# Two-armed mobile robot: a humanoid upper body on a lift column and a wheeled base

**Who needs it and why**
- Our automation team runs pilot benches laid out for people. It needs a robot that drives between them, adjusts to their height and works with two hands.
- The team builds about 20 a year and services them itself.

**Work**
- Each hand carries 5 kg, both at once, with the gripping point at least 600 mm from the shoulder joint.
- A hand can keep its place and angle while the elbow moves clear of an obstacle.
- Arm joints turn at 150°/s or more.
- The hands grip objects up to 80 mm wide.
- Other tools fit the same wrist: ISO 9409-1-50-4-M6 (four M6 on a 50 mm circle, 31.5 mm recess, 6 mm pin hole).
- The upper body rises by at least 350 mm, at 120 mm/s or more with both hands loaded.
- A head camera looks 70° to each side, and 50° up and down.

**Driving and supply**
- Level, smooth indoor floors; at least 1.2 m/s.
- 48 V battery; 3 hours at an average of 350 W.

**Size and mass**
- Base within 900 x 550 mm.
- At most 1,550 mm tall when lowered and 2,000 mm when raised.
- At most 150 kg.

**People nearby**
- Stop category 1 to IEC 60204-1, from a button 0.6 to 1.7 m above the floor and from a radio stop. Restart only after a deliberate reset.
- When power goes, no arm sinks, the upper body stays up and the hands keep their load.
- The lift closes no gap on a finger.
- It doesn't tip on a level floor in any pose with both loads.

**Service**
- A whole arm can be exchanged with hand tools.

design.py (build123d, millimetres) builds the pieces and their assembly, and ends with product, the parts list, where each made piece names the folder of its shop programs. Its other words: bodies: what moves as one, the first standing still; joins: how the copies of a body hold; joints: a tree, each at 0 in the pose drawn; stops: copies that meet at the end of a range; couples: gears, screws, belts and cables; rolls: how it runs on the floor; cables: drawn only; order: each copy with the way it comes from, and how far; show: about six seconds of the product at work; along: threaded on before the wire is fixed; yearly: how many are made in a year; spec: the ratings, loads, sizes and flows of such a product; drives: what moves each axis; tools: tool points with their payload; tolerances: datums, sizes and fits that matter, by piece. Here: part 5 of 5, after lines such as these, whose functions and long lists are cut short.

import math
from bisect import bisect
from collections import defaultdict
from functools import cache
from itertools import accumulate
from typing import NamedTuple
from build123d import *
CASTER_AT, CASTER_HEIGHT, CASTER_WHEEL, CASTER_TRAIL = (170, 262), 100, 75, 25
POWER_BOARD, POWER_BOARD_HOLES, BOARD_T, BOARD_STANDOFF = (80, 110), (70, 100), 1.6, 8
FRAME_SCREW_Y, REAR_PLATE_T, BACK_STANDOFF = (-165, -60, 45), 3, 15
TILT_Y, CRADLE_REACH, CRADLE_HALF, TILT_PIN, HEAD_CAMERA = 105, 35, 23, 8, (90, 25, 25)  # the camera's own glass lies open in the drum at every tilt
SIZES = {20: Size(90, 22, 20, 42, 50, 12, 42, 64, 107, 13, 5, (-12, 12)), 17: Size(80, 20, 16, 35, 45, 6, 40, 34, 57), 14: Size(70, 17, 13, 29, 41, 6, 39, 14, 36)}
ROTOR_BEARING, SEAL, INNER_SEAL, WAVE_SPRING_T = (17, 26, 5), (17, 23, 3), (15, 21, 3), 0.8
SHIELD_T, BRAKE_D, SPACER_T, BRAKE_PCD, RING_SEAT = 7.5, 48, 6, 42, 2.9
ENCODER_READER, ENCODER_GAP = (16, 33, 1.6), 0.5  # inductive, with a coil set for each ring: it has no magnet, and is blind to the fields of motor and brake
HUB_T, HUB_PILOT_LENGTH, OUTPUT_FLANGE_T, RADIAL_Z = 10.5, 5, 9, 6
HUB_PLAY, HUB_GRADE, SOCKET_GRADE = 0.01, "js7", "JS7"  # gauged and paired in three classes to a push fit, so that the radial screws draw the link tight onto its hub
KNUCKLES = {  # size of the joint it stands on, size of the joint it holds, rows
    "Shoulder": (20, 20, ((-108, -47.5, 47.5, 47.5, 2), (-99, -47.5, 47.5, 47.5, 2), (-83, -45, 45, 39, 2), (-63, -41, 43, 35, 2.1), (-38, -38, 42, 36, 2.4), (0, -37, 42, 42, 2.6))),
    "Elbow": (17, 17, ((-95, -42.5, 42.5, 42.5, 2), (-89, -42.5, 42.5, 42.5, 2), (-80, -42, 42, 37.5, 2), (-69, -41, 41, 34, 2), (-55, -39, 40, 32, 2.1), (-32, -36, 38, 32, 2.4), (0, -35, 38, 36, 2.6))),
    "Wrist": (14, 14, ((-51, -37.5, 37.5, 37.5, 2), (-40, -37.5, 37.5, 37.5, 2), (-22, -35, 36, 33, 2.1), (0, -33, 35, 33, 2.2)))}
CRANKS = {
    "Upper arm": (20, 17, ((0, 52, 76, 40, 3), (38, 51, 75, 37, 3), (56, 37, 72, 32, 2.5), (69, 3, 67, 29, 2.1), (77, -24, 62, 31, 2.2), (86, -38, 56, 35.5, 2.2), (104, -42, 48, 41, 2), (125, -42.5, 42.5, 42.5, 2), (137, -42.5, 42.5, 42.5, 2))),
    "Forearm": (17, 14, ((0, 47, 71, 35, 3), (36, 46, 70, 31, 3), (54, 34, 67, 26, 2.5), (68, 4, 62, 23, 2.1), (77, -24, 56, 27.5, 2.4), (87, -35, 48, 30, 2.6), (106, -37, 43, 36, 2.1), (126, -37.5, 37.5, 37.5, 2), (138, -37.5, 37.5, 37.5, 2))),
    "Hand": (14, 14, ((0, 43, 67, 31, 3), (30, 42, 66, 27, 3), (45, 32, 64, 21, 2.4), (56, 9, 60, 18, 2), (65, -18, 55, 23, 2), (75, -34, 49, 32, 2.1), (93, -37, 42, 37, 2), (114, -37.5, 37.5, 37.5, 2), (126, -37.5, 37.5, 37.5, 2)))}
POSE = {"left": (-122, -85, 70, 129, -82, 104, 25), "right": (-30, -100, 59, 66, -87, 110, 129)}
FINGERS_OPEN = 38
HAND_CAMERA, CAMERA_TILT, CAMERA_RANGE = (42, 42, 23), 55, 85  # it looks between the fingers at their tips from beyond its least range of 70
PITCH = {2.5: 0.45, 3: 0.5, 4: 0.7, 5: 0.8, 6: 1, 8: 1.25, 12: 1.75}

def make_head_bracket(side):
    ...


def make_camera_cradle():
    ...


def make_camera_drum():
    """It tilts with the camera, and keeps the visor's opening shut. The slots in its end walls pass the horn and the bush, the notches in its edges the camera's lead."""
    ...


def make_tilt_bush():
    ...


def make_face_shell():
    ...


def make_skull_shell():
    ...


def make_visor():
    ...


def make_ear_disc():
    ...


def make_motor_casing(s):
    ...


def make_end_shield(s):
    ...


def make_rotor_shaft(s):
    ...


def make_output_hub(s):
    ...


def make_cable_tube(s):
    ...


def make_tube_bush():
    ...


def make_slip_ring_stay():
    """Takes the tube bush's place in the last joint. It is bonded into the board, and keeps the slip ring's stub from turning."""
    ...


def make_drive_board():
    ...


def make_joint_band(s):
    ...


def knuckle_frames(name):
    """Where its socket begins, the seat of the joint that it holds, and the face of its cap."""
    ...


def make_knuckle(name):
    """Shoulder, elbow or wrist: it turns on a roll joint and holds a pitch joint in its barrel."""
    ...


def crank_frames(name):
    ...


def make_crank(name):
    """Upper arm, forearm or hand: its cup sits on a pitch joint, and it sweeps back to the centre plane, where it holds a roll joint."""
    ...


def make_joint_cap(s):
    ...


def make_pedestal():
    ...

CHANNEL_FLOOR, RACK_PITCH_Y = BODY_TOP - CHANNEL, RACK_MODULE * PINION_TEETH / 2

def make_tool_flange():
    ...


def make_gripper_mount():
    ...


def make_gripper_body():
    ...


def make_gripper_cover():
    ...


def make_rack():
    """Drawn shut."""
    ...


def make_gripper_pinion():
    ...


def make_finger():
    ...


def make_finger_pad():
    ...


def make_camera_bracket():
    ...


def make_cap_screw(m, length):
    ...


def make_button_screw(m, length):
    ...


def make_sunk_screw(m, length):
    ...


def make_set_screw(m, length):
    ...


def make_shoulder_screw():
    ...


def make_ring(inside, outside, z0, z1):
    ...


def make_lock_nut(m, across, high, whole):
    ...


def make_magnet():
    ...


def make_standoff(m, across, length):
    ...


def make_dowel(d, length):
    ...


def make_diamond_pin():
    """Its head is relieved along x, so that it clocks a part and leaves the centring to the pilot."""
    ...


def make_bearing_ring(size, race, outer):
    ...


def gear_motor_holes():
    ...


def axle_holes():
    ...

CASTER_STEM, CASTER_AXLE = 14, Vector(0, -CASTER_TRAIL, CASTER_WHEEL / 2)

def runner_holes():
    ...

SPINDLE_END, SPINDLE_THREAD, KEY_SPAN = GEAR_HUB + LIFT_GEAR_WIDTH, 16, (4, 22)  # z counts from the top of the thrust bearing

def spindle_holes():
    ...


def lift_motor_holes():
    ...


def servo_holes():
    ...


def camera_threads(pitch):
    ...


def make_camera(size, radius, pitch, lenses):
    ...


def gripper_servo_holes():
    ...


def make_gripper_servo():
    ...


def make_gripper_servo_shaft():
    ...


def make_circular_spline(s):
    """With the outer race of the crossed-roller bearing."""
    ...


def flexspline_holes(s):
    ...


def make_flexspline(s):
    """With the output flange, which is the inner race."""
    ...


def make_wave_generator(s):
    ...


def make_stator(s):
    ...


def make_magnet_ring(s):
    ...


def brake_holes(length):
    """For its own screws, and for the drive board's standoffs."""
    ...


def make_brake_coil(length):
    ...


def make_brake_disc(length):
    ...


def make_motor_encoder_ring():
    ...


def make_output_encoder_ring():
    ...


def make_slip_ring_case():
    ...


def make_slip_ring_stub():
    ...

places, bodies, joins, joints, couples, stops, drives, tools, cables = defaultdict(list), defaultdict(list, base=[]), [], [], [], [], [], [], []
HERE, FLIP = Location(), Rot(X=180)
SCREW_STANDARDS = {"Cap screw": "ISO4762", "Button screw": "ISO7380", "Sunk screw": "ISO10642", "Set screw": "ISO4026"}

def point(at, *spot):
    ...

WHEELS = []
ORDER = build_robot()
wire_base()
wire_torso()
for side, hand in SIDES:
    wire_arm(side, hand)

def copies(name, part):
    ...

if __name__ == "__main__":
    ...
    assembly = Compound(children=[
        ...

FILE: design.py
        *[at * part for at, part in copies("Right head bracket", make_head_bracket(1))],  # Right head bracket
        *[at * part for at, part in copies("Left head bracket", make_head_bracket(-1))],  # Left head bracket
        *[at * part for at, part in copies("Tilt bush", make_tilt_bush())],  # Tilt bush
        *[at * part for at, part in copies("Camera cradle", make_camera_cradle())],  # Camera cradle
        *[at * part for at, part in copies("Head camera", make_camera(HEAD_CAMERA, 12, 45, (-32, -17, 3, 33)))],  # Head camera
        *[at * part for at, part in copies("Camera drum", make_camera_drum())],  # Camera drum
        *[at * part for at, part in copies("Shoulder screw", make_shoulder_screw())],  # Shoulder screw
        *[at * part for at, part in copies("Nut M6", make_lock_nut(6, 10, 5.2, 7))],  # Nut M6
        *[at * part for at, part in copies("Face shell", make_face_shell())],  # Face shell
        *[at * part for at, part in copies("Skull shell", make_skull_shell())],  # Skull shell
        *[at * part for at, part in copies("Magnet", make_magnet())],  # Magnet
        *[at * part for at, part in copies("Ear disc", make_ear_disc())],  # Ear disc
        *[at * part for at, part in copies("Visor", make_visor())],  # Visor
        *[at * part for at, part in copies("Pedestal", make_pedestal())],  # Pedestal
        *[at * part for at, part in copies("Motor casing 20", make_motor_casing(SIZES[20]))],  # Motor casing 20
        *[at * part for at, part in copies("Stator 20", make_stator(SIZES[20]))],  # Stator 20
        *[at * part for at, part in copies("Rotor shaft 20", make_rotor_shaft(SIZES[20]))],  # Rotor shaft 20
        *[at * part for at, part in copies("Magnet ring 20", make_magnet_ring(SIZES[20]))],  # Magnet ring 20
        *[at * part for at, part in copies("Rotor bearing inner ring", make_bearing_ring(ROTOR_BEARING, 19.9, False))],  # Rotor bearing inner ring
        *[at * part for at, part in copies("Rotor bearing outer ring", make_bearing_ring(ROTOR_BEARING, 19.9, True))],  # Rotor bearing outer ring
        *[at * part for at, part in copies("Lip seal", make_ring(*SEAL[:2], -SEAL[2], 0))],  # Lip seal
        *[at * part for at, part in copies("Inner seal", make_ring(*INNER_SEAL[:2], -INNER_SEAL[2], 0))],  # Inner seal
        *[at * part for at, part in copies("End shield 20", make_end_shield(SIZES[20]))],  # End shield 20
        *[at * part for at, part in copies("Wave spring", make_ring(21.5, 25.5, -WAVE_SPRING_T, 0))],  # Wave spring
        *[at * part for at, part in copies("Brake coil", make_brake_coil(SIZES[14].brake))],  # Brake coil
        *[at * part for at, part in copies("Brake disc", make_brake_disc(SIZES[14].brake))],  # Brake disc
        *[at * part for at, part in copies("Brake coil 20", make_brake_coil(SIZES[20].brake))],  # Brake coil 20
        *[at * part for at, part in copies("Brake disc 20", make_brake_disc(SIZES[20].brake))],  # Brake disc 20
        *[at * part for at, part in copies("Motor encoder ring", make_motor_encoder_ring())],  # Motor encoder ring
        *[at * part for at, part in copies("Circular spline 20", make_circular_spline(SIZES[20]))],  # Circular spline 20
        *[at * part for at, part in copies("Flexspline 20", make_flexspline(SIZES[20]))],  # Flexspline 20
        *[at * part for at, part in copies("Wave generator 20", make_wave_generator(SIZES[20]))],  # Wave generator 20
        *[at * part for at, part in copies("Output hub 20", make_output_hub(SIZES[20]))],  # Output hub 20
        *[at * part for at, part in copies("Cable tube 20", make_cable_tube(SIZES[20]))],  # Cable tube 20
        *[at * part for at, part in copies("Output encoder ring", make_output_encoder_ring())],  # Output encoder ring
        *[at * part for at, part in copies("Standoff M2.5x6", make_standoff(2.5, 4.5, SPACER_T))],  # Standoff M2.5x6
        *[at * part for at, part in copies("Tube bush", make_tube_bush())],  # Tube bush
        *[at * part for at, part in copies("Drive board", make_drive_board())],  # Drive board
        *[at * part for at, part in copies("Encoder reader", make_ring(*ENCODER_READER[:2], 0, ENCODER_READER[2]))],  # Encoder reader
        *[at * part for at, part in copies("Slip ring stay", make_slip_ring_stay())],  # Slip ring stay
        *[at * part for at, part in copies("Slip ring case", make_slip_ring_case())],  # Slip ring case
        *[at * part for at, part in copies("Slip ring stub", make_slip_ring_stub())],  # Slip ring stub
        *[at * part for at, part in copies("Joint band 20", make_joint_band(SIZES[20]))],  # Joint band 20
        *[at * part for at, part in copies("Shoulder", make_knuckle("Shoulder"))],  # Shoulder
        *[at * part for at, part in copies("Joint cap 20", make_joint_cap(SIZES[20]))],  # Joint cap 20
        *[at * part for at, part in copies("Insert M3", make_ring(3, 4, -4, 0))],  # Insert M3
        *[at * part for at, part in copies("Upper arm", make_crank("Upper arm"))],  # Upper arm
        *[at * part for at, part in copies("Motor casing 17", make_motor_casing(SIZES[17]))],  # Motor casing 17
        *[at * part for at, part in copies("Stator 17", make_stator(SIZES[17]))],  # Stator 17
        *[at * part for at, part in copies("Rotor shaft 17", make_rotor_shaft(SIZES[17]))],  # Rotor shaft 17
        *[at * part for at, part in copies("Magnet ring 17", make_magnet_ring(SIZES[17]))],  # Magnet ring 17
        *[at * part for at, part in copies("End shield 17", make_end_shield(SIZES[17]))],  # End shield 17
        *[at * part for at, part in copies("Circular spline 17", make_circular_spline(SIZES[17]))],  # Circular spline 17
        *[at * part for at, part in copies("Flexspline 17", make_flexspline(SIZES[17]))],  # Flexspline 17
        *[at * part for at, part in copies("Wave generator 17", make_wave_generator(SIZES[17]))],  # Wave generator 17
        *[at * part for at, part in copies("Output hub 17", make_output_hub(SIZES[17]))],  # Output hub 17
        *[at * part for at, part in copies("Cable tube 17", make_cable_tube(SIZES[17]))],  # Cable tube 17
        *[at * part for at, part in copies("Joint band 17", make_joint_band(SIZES[17]))],  # Joint band 17
        *[at * part for at, part in copies("Elbow", make_knuckle("Elbow"))],  # Elbow
        *[at * part for at, part in copies("Joint cap 17", make_joint_cap(SIZES[17]))],  # Joint cap 17
        *[at * part for at, part in copies("Forearm", make_crank("Forearm"))],  # Forearm
        *[at * part for at, part in copies("Motor casing 14", make_motor_casing(SIZES[14]))],  # Motor casing 14
        *[at * part for at, part in copies("Stator 14", make_stator(SIZES[14]))],  # Stator 14
        *[at * part for at, part in copies("Rotor shaft 14", make_rotor_shaft(SIZES[14]))],  # Rotor shaft 14
        *[at * part for at, part in copies("Magnet ring 14", make_magnet_ring(SIZES[14]))],  # Magnet ring 14
        *[at * part for at, part in copies("End shield 14", make_end_shield(SIZES[14]))],  # End shield 14
        *[at * part for at, part in copies("Circular spline 14", make_circular_spline(SIZES[14]))],  # Circular spline 14
        *[at * part for at, part in copies("Flexspline 14", make_flexspline(SIZES[14]))],  # Flexspline 14
        *[at * part for at, part in copies("Wave generator 14", make_wave_generator(SIZES[14]))],  # Wave generator 14
        *[at * part for at, part in copies("Output hub 14", make_output_hub(SIZES[14]))],  # Output hub 14
        *[at * part for at, part in copies("Cable tube 14", make_cable_tube(SIZES[14]))],  # Cable tube 14
        *[at * part for at, part in copies("Black band 14", make_joint_band(SIZES[14]))],  # Black band 14
        *[at * part for at, part in copies("Wrist", make_knuckle("Wrist"))],  # Wrist
        *[at * part for at, part in copies("Joint cap 14", make_joint_cap(SIZES[14]))],  # Joint cap 14
        *[at * part for at, part in copies("Hand", make_crank("Hand"))],  # Hand
        *[at * part for at, part in copies("Joint band 14", make_joint_band(SIZES[14]))],  # Joint band 14
        *[at * part for at, part in copies("Tool flange", make_tool_flange())],  # Tool flange
        *[at * part for at, part in copies("Gripper body", make_gripper_body())],  # Gripper body
        *[at * part for at, part in copies("Gripper servo", make_gripper_servo())],  # Gripper servo
        *[at * part for at, part in copies("Gripper servo shaft", make_gripper_servo_shaft())],  # Gripper servo shaft
        *[at * part for at, part in copies("Gripper mount", make_gripper_mount())],  # Gripper mount
        *[at * part for at, part in copies("Camera bracket", make_camera_bracket())],  # Camera bracket
        *[at * part for at, part in copies("Hand camera", make_camera(HAND_CAMERA, 8, 20, (-9, 9)))],  # Hand camera
        *[at * part for at, part in copies("Gripper pinion", make_gripper_pinion())],  # Gripper pinion
        *[at * part for at, part in copies("Rack", make_rack())],  # Rack
        *[at * part for at, part in copies("Stop pin", make_dowel(3, 8))],  # Stop pin
        *[at * part for at, part in copies("Gripper cover", make_gripper_cover())],  # Gripper cover
        *[at * part for at, part in copies("Finger", make_finger())],  # Finger
        *[at * part for at, part in copies("Finger pad", make_finger_pad())],  # Finger pad
        *[at * part for at, part in copies("Dowel 3x10", make_diamond_pin())],  # Dowel 3x10
        *[at * part for at, part in copies("Dowel 4x16", make_dowel(4, 16))],  # Dowel 4x16
        *[at * part for at, part in copies("Dowel 6x12", make_dowel(6, 12))],  # Dowel 6x12
        *[at * part for at, part in copies("Dowel 6x28", make_dowel(6, 28))],  # Dowel 6x28
        *[at * part for at, part in copies("Button screw M3x6", make_button_screw(3, 6))],  # Button screw M3x6
        *[at * part for at, part in copies("Button screw M3x8", make_button_screw(3, 8))],  # Button screw M3x8
        *[at * part for at, part in copies("Button screw M4x10", make_button_screw(4, 10))],  # Button screw M4x10
        *[at * part for at, part in copies("Button screw M4x12", make_button_screw(4, 12))],  # Button screw M4x12
        *[at * part for at, part in copies("Button screw M4x16", make_button_screw(4, 16))],  # Button screw M4x16
        *[at * part for at, part in copies("Button screw M4x25", make_button_screw(4, 25))],  # Button screw M4x25
        *[at * part for at, part in copies("Button screw M4x8", make_button_screw(4, 8))],  # Button screw M4x8
        *[at * part for at, part in copies("Button screw M5x10", make_button_screw(5, 10))],  # Button screw M5x10
        *[at * part for at, part in copies("Button screw M5x8", make_button_screw(5, 8))],  # Button screw M5x8
        *[at * part for at, part in copies("Button screw M6x12", make_button_screw(6, 12))],  # Button screw M6x12
        *[at * part for at, part in copies("Cap screw M2.5x20", make_cap_screw(2.5, 20))],  # Cap screw M2.5x20
        *[at * part for at, part in copies("Cap screw M2.5x12", make_cap_screw(2.5, 12))],  # Cap screw M2.5x12
        *[at * part for at, part in copies("Cap screw M2.5x5", make_cap_screw(2.5, 5))],  # Cap screw M2.5x5
        *[at * part for at, part in copies("Cap screw M3x12", make_cap_screw(3, 12))],  # Cap screw M3x12
        *[at * part for at, part in copies("Cap screw M3x16", make_cap_screw(3, 16))],  # Cap screw M3x16
        *[at * part for at, part in copies("Cap screw M3x6", make_cap_screw(3, 6))],  # Cap screw M3x6
        *[at * part for at, part in copies("Cap screw M4x10", make_cap_screw(4, 10))],  # Cap screw M4x10
        *[at * part for at, part in copies("Cap screw M4x12", make_cap_screw(4, 12))],  # Cap screw M4x12
        *[at * part for at, part in copies("Cap screw M4x16", make_cap_screw(4, 16))],  # Cap screw M4x16
        *[at * part for at, part in copies("Cap screw M4x20", make_cap_screw(4, 20))],  # Cap screw M4x20
        *[at * part for at, part in copies("Cap screw M5x20", make_cap_screw(5, 20))],  # Cap screw M5x20
        *[at * part for at, part in copies("Cap screw M5x30", make_cap_screw(5, 30))],  # Cap screw M5x30
        *[at * part for at, part in copies("Cap screw M6x12", make_cap_screw(6, 12))],  # Cap screw M6x12
        *[at * part for at, part in copies("Cap screw M6x16", make_cap_screw(6, 16))],  # Cap screw M6x16
        *[at * part for at, part in copies("Cap screw M6x20", make_cap_screw(6, 20))],  # Cap screw M6x20
        *[at * part for at, part in copies("Cap screw M8x16", make_cap_screw(8, 16))],  # Cap screw M8x16
        *[at * part for at, part in copies("Cap screw M8x25", make_cap_screw(8, 25))],  # Cap screw M8x25
        *[at * part for at, part in copies("Cap screw M8x35", make_cap_screw(8, 35))],  # Cap screw M8x35
        *[at * part for at, part in copies("Set screw M5x6", make_set_screw(5, 6))],  # Set screw M5x6
        *[at * part for at, part in copies("Set screw M6x10", make_set_screw(6, 10))],  # Set screw M6x10
        *[at * part for at, part in copies("Sunk screw M12x25", make_sunk_screw(12, 25))],  # Sunk screw M12x25
        *[at * part for at, part in copies("Sunk screw M3x10", make_sunk_screw(3, 10))],  # Sunk screw M3x10
        *[at * part for at, part in copies("Sunk screw M3x16", make_sunk_screw(3, 16))],  # Sunk screw M3x16
        *[at * part for at, part in copies("Sunk screw M3x20", make_sunk_screw(3, 20))],  # Sunk screw M3x20
        *[at * part for at, part in copies("Sunk screw M3x30", make_sunk_screw(3, 30))],  # Sunk screw M3x30
        *[at * part for at, part in copies("Sunk screw M3x8", make_sunk_screw(3, 8))],  # Sunk screw M3x8
        *[at * part for at, part in copies("Sunk screw M4x10", make_sunk_screw(4, 10))],  # Sunk screw M4x10
        *[at * part for at, part in copies("Sunk screw M4x16", make_sunk_screw(4, 16))],  # Sunk screw M4x16
        *[at * part for at, part in copies("Sunk screw M5x16", make_sunk_screw(5, 16))],  # Sunk screw M5x16
        *[at * part for at, part in copies("Sunk screw M5x20", make_sunk_screw(5, 20))],  # Sunk screw M5x20
        *[at * part for at, part in copies("Sunk screw M5x25", make_sunk_screw(5, 25))],  # Sunk screw M5x25
        *[at * part for at, part in copies("Sunk screw M6x20", make_sunk_screw(6, 20))],  # Sunk screw M6x20
        *[at * part for at, part in copies("Sunk screw M6x25", make_sunk_screw(6, 25))],  # Sunk screw M6x25
        *[at * part for at, part in copies("Sunk screw M6x30", make_sunk_screw(6, 30))],  # Sunk screw M6x30
        *[at * part for at, part in copies("Sunk screw M8x25", make_sunk_screw(8, 25))],  # Sunk screw M8x25
    ])


# ---------------------------------------------------------------- the product
def made(material, finish, *names):
    return {name: {"folder": name.lower().replace(" ", "_"), "material": material, "finish": finish} for name in names}


def bought(what, finish, material, grams, threads=()):
    return {"bought": what, "finish": finish, "material": material, "grams": grams, **({"threads": list(threads)} if threads else {})}


def thread(male, d, z0, z1, pitch=None):
    return {"male": male, "d": d, "pitch": pitch or PITCH[d], "from": [0, 0, z0], "to": [0, 0, z1]}

def nuts(holes):
    return [{"male": False, "d": h.tap, "pitch": PITCH[h.tap], "from": list(h.at), "to": list(h.at + h.along * h.thread)} for h in holes]


def sized(*names):
    return [f"{name} {size}" for name in names for size in SIZES]


def held_to(grade, d, at):
    """The tolerance of one diameter about the frame's z axis."""
    return {"features": [{"at": point(at, 0, 0, HUB_T / 2), "d": d, "size": grade}]}


def joint_parts(size, reducer, stator, magnets, watts):
    s, gear, motor = SIZES[size], f"strain wave reducer size {size}, 100:1, with crossed-roller bearing", f"frameless brushless motor {SIZES[size].spigot} mm 48 V {watts} W"
    return {f"Circular spline {size}": bought(gear, "steel", "steel", round(0.5 * reducer)),
            f"Flexspline {size}": bought(gear, "steel", "steel", round(0.4 * reducer), nuts(flexspline_holes(s))),
            f"Wave generator {size}": bought(gear, "steel", "steel", round(0.1 * reducer)),
            f"Stator {size}": bought(motor, "copper", "steel", stator), f"Magnet ring {size}": bought(motor, "nickel", "steel", magnets)}


ALUMINIUM, SHEET_ALUMINIUM, STEEL = "aluminium 6061-T6", "aluminium 5052-H32", "mild steel S235"
WHITE, BLACK, SATIN, GLOSS = "#eceef2 paint", "#131417 paint", "#1b1c20 paint", "#08080a gloss paint"
WHEEL_MOTOR, LIFT_SERVO = "planetary gear motor 48 V 200 W, 15:1, with encoder and brake", "servo motor 60 mm 48 V 400 W with driver, CAN terminator, multi-turn absolute encoder and brake"
CASTER, BALL_SCREW, ANGULAR_BEARING = "swivel castor 75 mm with M12 stem, 80 kg", "ball screw 16 x 5 with flanged nut and machined end", "double-row angular contact bearing 3201"
HEAD_SERVO, GRIP_SERVO, JOINT_BRAKE = "serial bus servo 12 V 2 N m with horn", "geared servo 42 mm 48 V 15 W with CAN, its terminator and spring-applied brake", "spring-applied brake 48 mm 0.6 N m 48 V 4 W"
SHOULDER_BRAKE, SLIP_RING_UNIT = "spring-applied two-disc brake 48 mm 1.2 N m 48 V 6 W", "capsule slip ring 10 mm, four 2 A ways and a coaxial one, with a 2 A fuse in its lead"

pieces = {
    **made(STEEL, "zinc steel", "Chassis plate", "Foot plate", "Clamp ring", "Foot post", "Caster spacer", "Shoulder yoke"),
    **made("stainless steel 304", "steel", "Guide shim"),
    **made("steel DC01", BLACK, "Hood", "Front panel", "Rear panel"),
    **made("steel C45", "blackened steel", "Cross shaft", "Gripper pinion", "Rack", *sized("Rotor shaft")),
    **made("alloy steel 42CrMo4", "blackened steel", "Spindle gear", "Motor pinion"),
    **made("aluminium 6063-T6", "aluminium", "Outer tube", "Inner tube", "Guide mast"),
    **made(ALUMINIUM, "aluminium", "Pivot block", "Rocker", "Column rim", "Guide carriage", "Thrust tube", "Column top", "Bearing housing", "Side plate", "Torso roof", "Neck post", "Pan shaft", "Finger",
           *sized("Motor casing", "End shield", "Output hub", "Cable tube")),
    **made(ALUMINIUM, BLACK, "Gear frame", "Torso floor", "Lower duct", "Upper duct"),
    **made(ALUMINIUM, "black anodised aluminium", "Gripper body", "Gripper cover"),  # the racks slide on their hard coat
    **made(ALUMINIUM, WHITE, "Pedestal", "Tool flange", "Gripper mount"),
    **made("aluminium A356", WHITE, *KNUCKLES, *CRANKS),
    **made(SHEET_ALUMINIUM, "aluminium", "Rear plate", "Right head bracket", "Left head bracket", "Camera cradle", "Camera bracket"),
    **made("acetal (POM)", "#eceef2 plastic", "Tube bush", "Tilt bush", *sized("Joint band")),
    "Black band 14": {"folder": "joint_band_14", "material": "acetal (POM)", "finish": "#101012 plastic"},
    **made("rubber", "black rubber", "Buffer", "Finger pad"),
    **made("PETG", "black plastic", "Deck collar", "Torso collar", "Duct bush", "Deck tray"),
    **made("resin", "grey plastic", "Slip ring stay", "Duct mouth"),
    **made("resin", WHITE, *sized("Joint cap")),
    **made("resin", SATIN, "Left flank", "Right flank", "Left chest", "Right chest", "Neck cover"),
    **made("ABS", "#1b1c20 plastic", "Back panel"),
    **made("resin", GLOSS, "Face shell", "Skull shell", "Ear disc", "Visor", "Camera drum"),
    **made("FR4", "green", "Drive board", "Power board"),
    # Cap screws are of class 12.9, countersunk and button screws of 10.9; all that go into metal get thread locker. The standards' names don't say so
    **{name: {"bought": f"{SCREW_STANDARDS[name.rsplit(' ', 1)[0]]} {name.split()[-1]}", "finish": "zinc steel" if name.startswith("Sunk") else "blackened steel"}
       for name in places if name.rsplit(" ", 1)[0] in SCREW_STANDARDS},
    **{f"{name} bearing {race} ring": {"bought": f"BEARING {number}"} for name, number in (("Rotor", 6803), ("Pan", 6804)) for race in ("inner", "outer")},
    **{name: {"bought": what} for name, what in (("Nut M4", "ISO10511 M4"), ("Nut M6", "ISO7040 M6"), ("Spindle nut", "ISO10511 M12x1"), ("Clinch nut M3", "CLINCH M3"), ("Clinch nut M4", "CLINCH M4"), ("Clinch nut M5", "CLINCH M5"),
                                                 ("Insert M3", "INSERT M3x4"), ("Insert M4", "INSERT M4x6"), ("Stop pin", "ISO2338 3x8"), ("Power switch", "SWITCH rocker"), ("Magnet", "MAGNET 4x2"))},
    **{name: {"bought": f"ISO2338 {name.split()[1]}"} for name in ("Dowel 4x16", "Dowel 6x12", "Dowel 6x28")},
    "Dowel 3x10": bought("diamond dowel pin 3 m6 x 10, hardened and ground, with a 2.96 head", "steel", "steel", 0.5),
    **joint_parts(20, 650, 290, 140, 300), **joint_parts(17, 460, 175, 70, 200), **joint_parts(14, 350, 100, 32, 100),
    "Brake coil": bought(JOINT_BRAKE, "blackened steel", "steel", 70, nuts(brake_holes(SIZES[14].brake)[1])),
    "Brake disc": bought(JOINT_BRAKE, "steel", "steel", 14),
    "Brake coil 20": bought(SHOULDER_BRAKE, "blackened steel", "steel", 110, nuts(brake_holes(SIZES[20].brake)[1])),
    "Brake disc 20": bought(SHOULDER_BRAKE, "steel", "steel", 26),
    "Motor encoder ring": bought("inductive absolute encoder target ring 33 mm, copper pattern", "green", "aluminium", 4),
    "Output encoder ring": bought("inductive absolute encoder target ring 24 mm, copper pattern", "green", "FR4", 1),
    "Encoder reader": bought("dual inductive absolute encoder module 33 mm, 2 x 17 bit, SPI, 3.3 V 0.1 W", "green", "FR4", 2),
    "Standoff M2.5x6": bought("steel hexagon standoff M2.5 x 6, male and female", "zinc steel", "steel", 1, [thread(True, 2.5, 0, -5), thread(False, 2.5, SPACER_T, SPACER_T - 5)]),
    "Slip ring case": bought(SLIP_RING_UNIT, "steel", "stainless steel 304", 6),
    "Slip ring stub": bought(SLIP_RING_UNIT, "steel", "stainless steel 304", 3),
    "Lip seal": bought("shaft seal 17 x 23 x 3 NBR", "black rubber", "rubber", 1),
    "Inner seal": bought("shaft seal 15 x 21 x 3 NBR", "black rubber", "rubber", 1),
    "Wave spring": bought("wave spring washer for 26 mm bearings", "steel", "spring steel", 0.5),
    "Guide rail": bought("linear guide rail size 15, 560 long", "steel", "steel", 700),
    "Runner block": bought("linear guide block size 15, short, lightly preloaded", "steel", "steel", 90, nuts(runner_holes())),
    "Ball nut": bought(BALL_SCREW, "steel", "steel", 190),
    "Ball spindle": bought(BALL_SCREW, "steel", "steel", 800, [thread(True, 12, SPINDLE_END - 2, SPINDLE_END + SPINDLE_THREAD, 1), *nuts(spindle_holes())]),
    "Thrust bearing inner ring": bought(ANGULAR_BEARING, "steel", "steel", 18),
    "Thrust bearing outer ring": bought(ANGULAR_BEARING, "steel", "steel", 40),
    "Parallel key": bought("parallel key DIN 6885 4 x 4 x 18", "steel", "steel", 2),
    "Lift motor": bought(LIFT_SERVO, "black paint", "aluminium", 1720, nuts(lift_motor_holes())),
    "Lift motor shaft": bought(LIFT_SERVO, "steel", "steel", 80),
    "Wheel motor": bought(WHEEL_MOTOR, "black paint", "steel", 2200, nuts(gear_motor_holes())),
    "Wheel axle": bought(WHEEL_MOTOR, "steel", "steel", 150, nuts(axle_holes())),
    "Drive wheel": bought("polyurethane drive wheel 160 x 40, keyed 14 mm bore", "#3a3b3e rubber", "aluminium", 1000),
    "Caster stem": bought(CASTER, "zinc steel", "steel", 110, [thread(True, 12, CASTER_HEIGHT, CASTER_HEIGHT + CASTER_STEM)]),
    "Caster fork": bought(CASTER, "zinc steel", "steel", 190),
    "Caster wheel": bought(CASTER, "#3a3b3e rubber", "PA6", 110),
    "Flanged bush": bought("flanged plain bush 20 x 23 x 10", "bronze", "bronze", 10),
    "Grommet": bought("rubber cable bush for an 18 mm hole, 12 mm bore", "black rubber", "rubber", 2),
    "Axle washer": bought("large washer ISO 7093 M6", "zinc steel", "steel", 3),
    "Pivot washer": bought("large washer ISO 7093 M8", "zinc steel", "steel", 6),
    "Stop sleeve": bought("polyurethane stop sleeve for a 16 mm ball screw, 21 x 16, 90 Shore A", "black rubber", "TPU", 3),
    "Stop washer": bought("thick washer DIN 7349 M8", "zinc steel", "steel", 9),
    "Battery": bought("lithium iron phosphate battery 48 V 30 Ah with protection, thermistor and 50 A fuse", "#24457a paint", "steel", 13000),
    "Wheel driver": bought("two-axis wheel driver 48 V 2 x 10 A with brake outputs, inertial unit and sensor ports", "aluminium", "aluminium", 420),
    "Contactor": bought("DC contactor 48 V 80 A with mirror contact", "black plastic", "PA6", 220),
    "Precharge unit": bought("precharge relay with 22 ohm resistor and ready contact, 48 V", "black plastic", "PA6", 60),
    "Terminal block": bought("spring terminal block, 12 ways with keyed plugs", "grey plastic", "PA6", 30),
    "Brake chopper": bought("brake chopper 57 V with its resistor, 100 W, 1500 W peak", "aluminium", "aluminium", 400),
    "Safety relay": bought("two-channel safety relay 12 V with radio stop receiver, monitored reset and delayed contacts", "yellow plastic", "PA6", 160),
    "Lidar": bought("2D lidar 12 V 2 W", "black plastic", "ABS", 70),
    "Sonar": bought("ultrasonic sensor 18 mm 12 V", "black plastic", "ABS", 12),
    "Port panel": bought("service socket panel: Ethernet, video, two USB, 48 V charger", "#55585e plastic", "ABS", 60),
    "Stop button": bought("emergency stop button 22 mm, two break contacts", "red plastic", "PA6", 45, [thread(True, 22, -15, 0, 1)]),
    "Reset button": bought("flush push button 22 mm, one make contact", "blue plastic", "PA6", 25, [thread(True, 22, -15, 0, 1)]),
    "Stop button nut": bought("nut M22 x 1 of a 22 mm button", "nickel", "brass", 10, [thread(False, 22, 0, 6, 1)]),
    "Computer": bought("embedded AI computer 12 V 60 W, 64 GB, with four terminated CAN ports, USB and GMSL camera ports", "#303236 paint", "aluminium", 1200),
    "Converter": bought("DC converter 48 V to 12 V 150 W", "aluminium", "aluminium", 300),
    "Fan": bought("fan 60 x 15, 12 V 2 W", "black plastic", "PBT-GF30", 40),
    "Standoff M3x8": bought("hexagon standoff M3 x 8, male and female", "brass", "brass", 2, [thread(True, 3, 0, -6), thread(False, 3, BOARD_STANDOFF, BOARD_STANDOFF - 6)]),
    "Standoff M4x15": bought("hexagon standoff M4 x 15, male and female", "brass", "brass", 5, [thread(True, 4, 0, -8), thread(False, 4, BACK_STANDOFF, BACK_STANDOFF - 8)]),
    "Head servo": bought(HEAD_SERVO, "black plastic", "aluminium", 60, nuts(servo_holes())),
    "Servo horn": bought(HEAD_SERVO, "aluminium", "aluminium", 8),
    "Shoulder screw": bought("shoulder screw ISO 7379 8 x 10, M6", "blackened steel", "steel", 11, [thread(True, 6, 0, -11)]),
    "Head camera": bought("depth camera 90 mm, USB 5 V 2 W", "aluminium", "aluminium", 75, nuts(camera_threads(45))),
    "Hand camera": bought("depth camera 42 mm, GMSL, 12 V 2 W over its coaxial lead", "#d9dadd paint", "aluminium", 60, nuts(camera_threads(20))),
    "Gripper servo": bought(GRIP_SERVO, "black paint", "aluminium", 110, nuts(gripper_servo_holes())),
    "Gripper servo shaft": bought(GRIP_SERVO, "steel", "steel", 8),
}


def reach(hand, *angles):
    return {f"{hand} J{k + 1}": angle - drawn for k, (angle, drawn) in enumerate(zip(angles, POSE[hand]))}


SHUT = round(-math.degrees((FINGERS_OPEN - 10) / RACK_PITCH_Y))

product = {
    "name": "Dual-arm humanoid torso on a lift column",
    "yearly": 20,
    "pieces": pieces,
    "bodies": dict(bodies),
    "joins": joins,
    "joints": joints,
    "stops": stops,
    "couples": couples,
    "drives": drives,
    "tools": tools,
    "rolls": {"along": [0, 1, 0], "wheels": WHEELS},
    # 48 V always on, 10 A: battery with its 50 A fuse, main contactor (closed by the power switch), the base power board's "in" and "on", a spiral cord, the torso power board's "in" and "on".
    # 48 V drives, 50 A: from the main contactor through two more in series, and by two cores of 6 mm2 to the "drives" inlet of each power board. The black cores lead back to the battery.
    #   Base outlet A, 20 A: wheel driver, which feeds both wheel motors with their encoders and brakes, and at 12 V the lidar and the eight sonars. A spiral cord takes its data to the computer.
    #   Base outlet B: the brake chopper, which takes what the motors give back and holds the rail under 57 V, whether the contactors are shut or open.
    #   Torso outlets A and B, 20 A each: the arms, with the computer's CAN bus, from drive board to drive board through the joints' tubes, and by J7's slip ring with its 2 A fuse to the gripper servo.
    #   A shoulder motor draws 7 A at its rated torque and speed and 12 A at its peak; the controller holds an arm to 20 A, and to 30 A for a second.
    #   Each drive board has the bridge of its motor, the switch of its brake, and under it the inductive reader of both encoder rings. Torso outlet C, 15 A: the lift servo, with a CAN lead beside it.
    #   The lift servo keeps its height without power, and its own driver holds it inside the stroke. Each CAN bus ends in 120 ohm at the computer and at its last servo.
    # Stop: both contacts of the stop button, and the operator's radio stop, go to the safety relay. It tells the computer at once, which brakes all axes, and 0.5 s later drops both drive contactors
    #   and the head servos' 12 V; every brake then closes. It lets the reset button shut them again only if both mirror contacts show them open: the first, then the precharge unit across the second, then the second.
    #   The relay's spiral cord has eight cores, and ends on the terminal block, which takes the coils' 48 V from the base power board's "on". From there a four-core lead goes to each drive contactor,
    #   for its coil and its mirror contact, and one to the precharge unit. Each of the relay's channels switches one coil; the first also starts the precharge, whose ready contact lies in the second coil's lead.
    # 12 V, 12.5 A: converter on the torso's "on" outlet; computer, fans, safety relay and, through that, both head servos. The computer feeds the head camera by USB, and the hand cameras by their coaxial leads.
    # A lead that is drawn as one holds all the cores of its load
    "cables": cables,
    "tolerances": {
        **{f"Output hub {size}": held_to(HUB_GRADE, s.seat - HUB_PLAY, Pos(Z=s.rise)) for size, s in SIZES.items()},
        **{name: held_to(SOCKET_GRADE, SIZES[size].seat, knuckle_frames(name)[0]) for name, (size, *_) in KNUCKLES.items()},
        **{name: held_to(SOCKET_GRADE, SIZES[size].seat, crank_frames(name)[0]) for name, (size, *_) in CRANKS.items()},
        "Tool flange": held_to(SOCKET_GRADE, SIZES[14].seat, HERE),
    },
    "order": ORDER,
    "show": [
        {"move": {"roll": 300, "head pan": 25, "head tilt": -25, "lift": 60}, "seconds": 1.4},
        {"move": {**reach("left", -95, -60, 50, 100, -50, 70, 90), **reach("right", 0, -60, 30, 40, -50, 70, 90), "lift": -220, "head pan": 0, "head tilt": -45}, "seconds": 1.9},
        {"move": {"left grip": SHUT, "right grip": SHUT}, "seconds": 0.6},
        {"move": {**reach("left", -110, -75, 60, 115, -70, 90, 150), **reach("right", -15, -80, 45, 55, -70, 90, 180), "lift": 60, "head pan": -30, "head tilt": -12}, "seconds": 1.9},
        {"move": {"left grip": 0, "right grip": 0, "roll": 0}, "seconds": 0.8},
    ],
    "spec": {
        "grams": 118000,
        "volts": 48, "watts": 350, "run_hours": 3,
    },
}
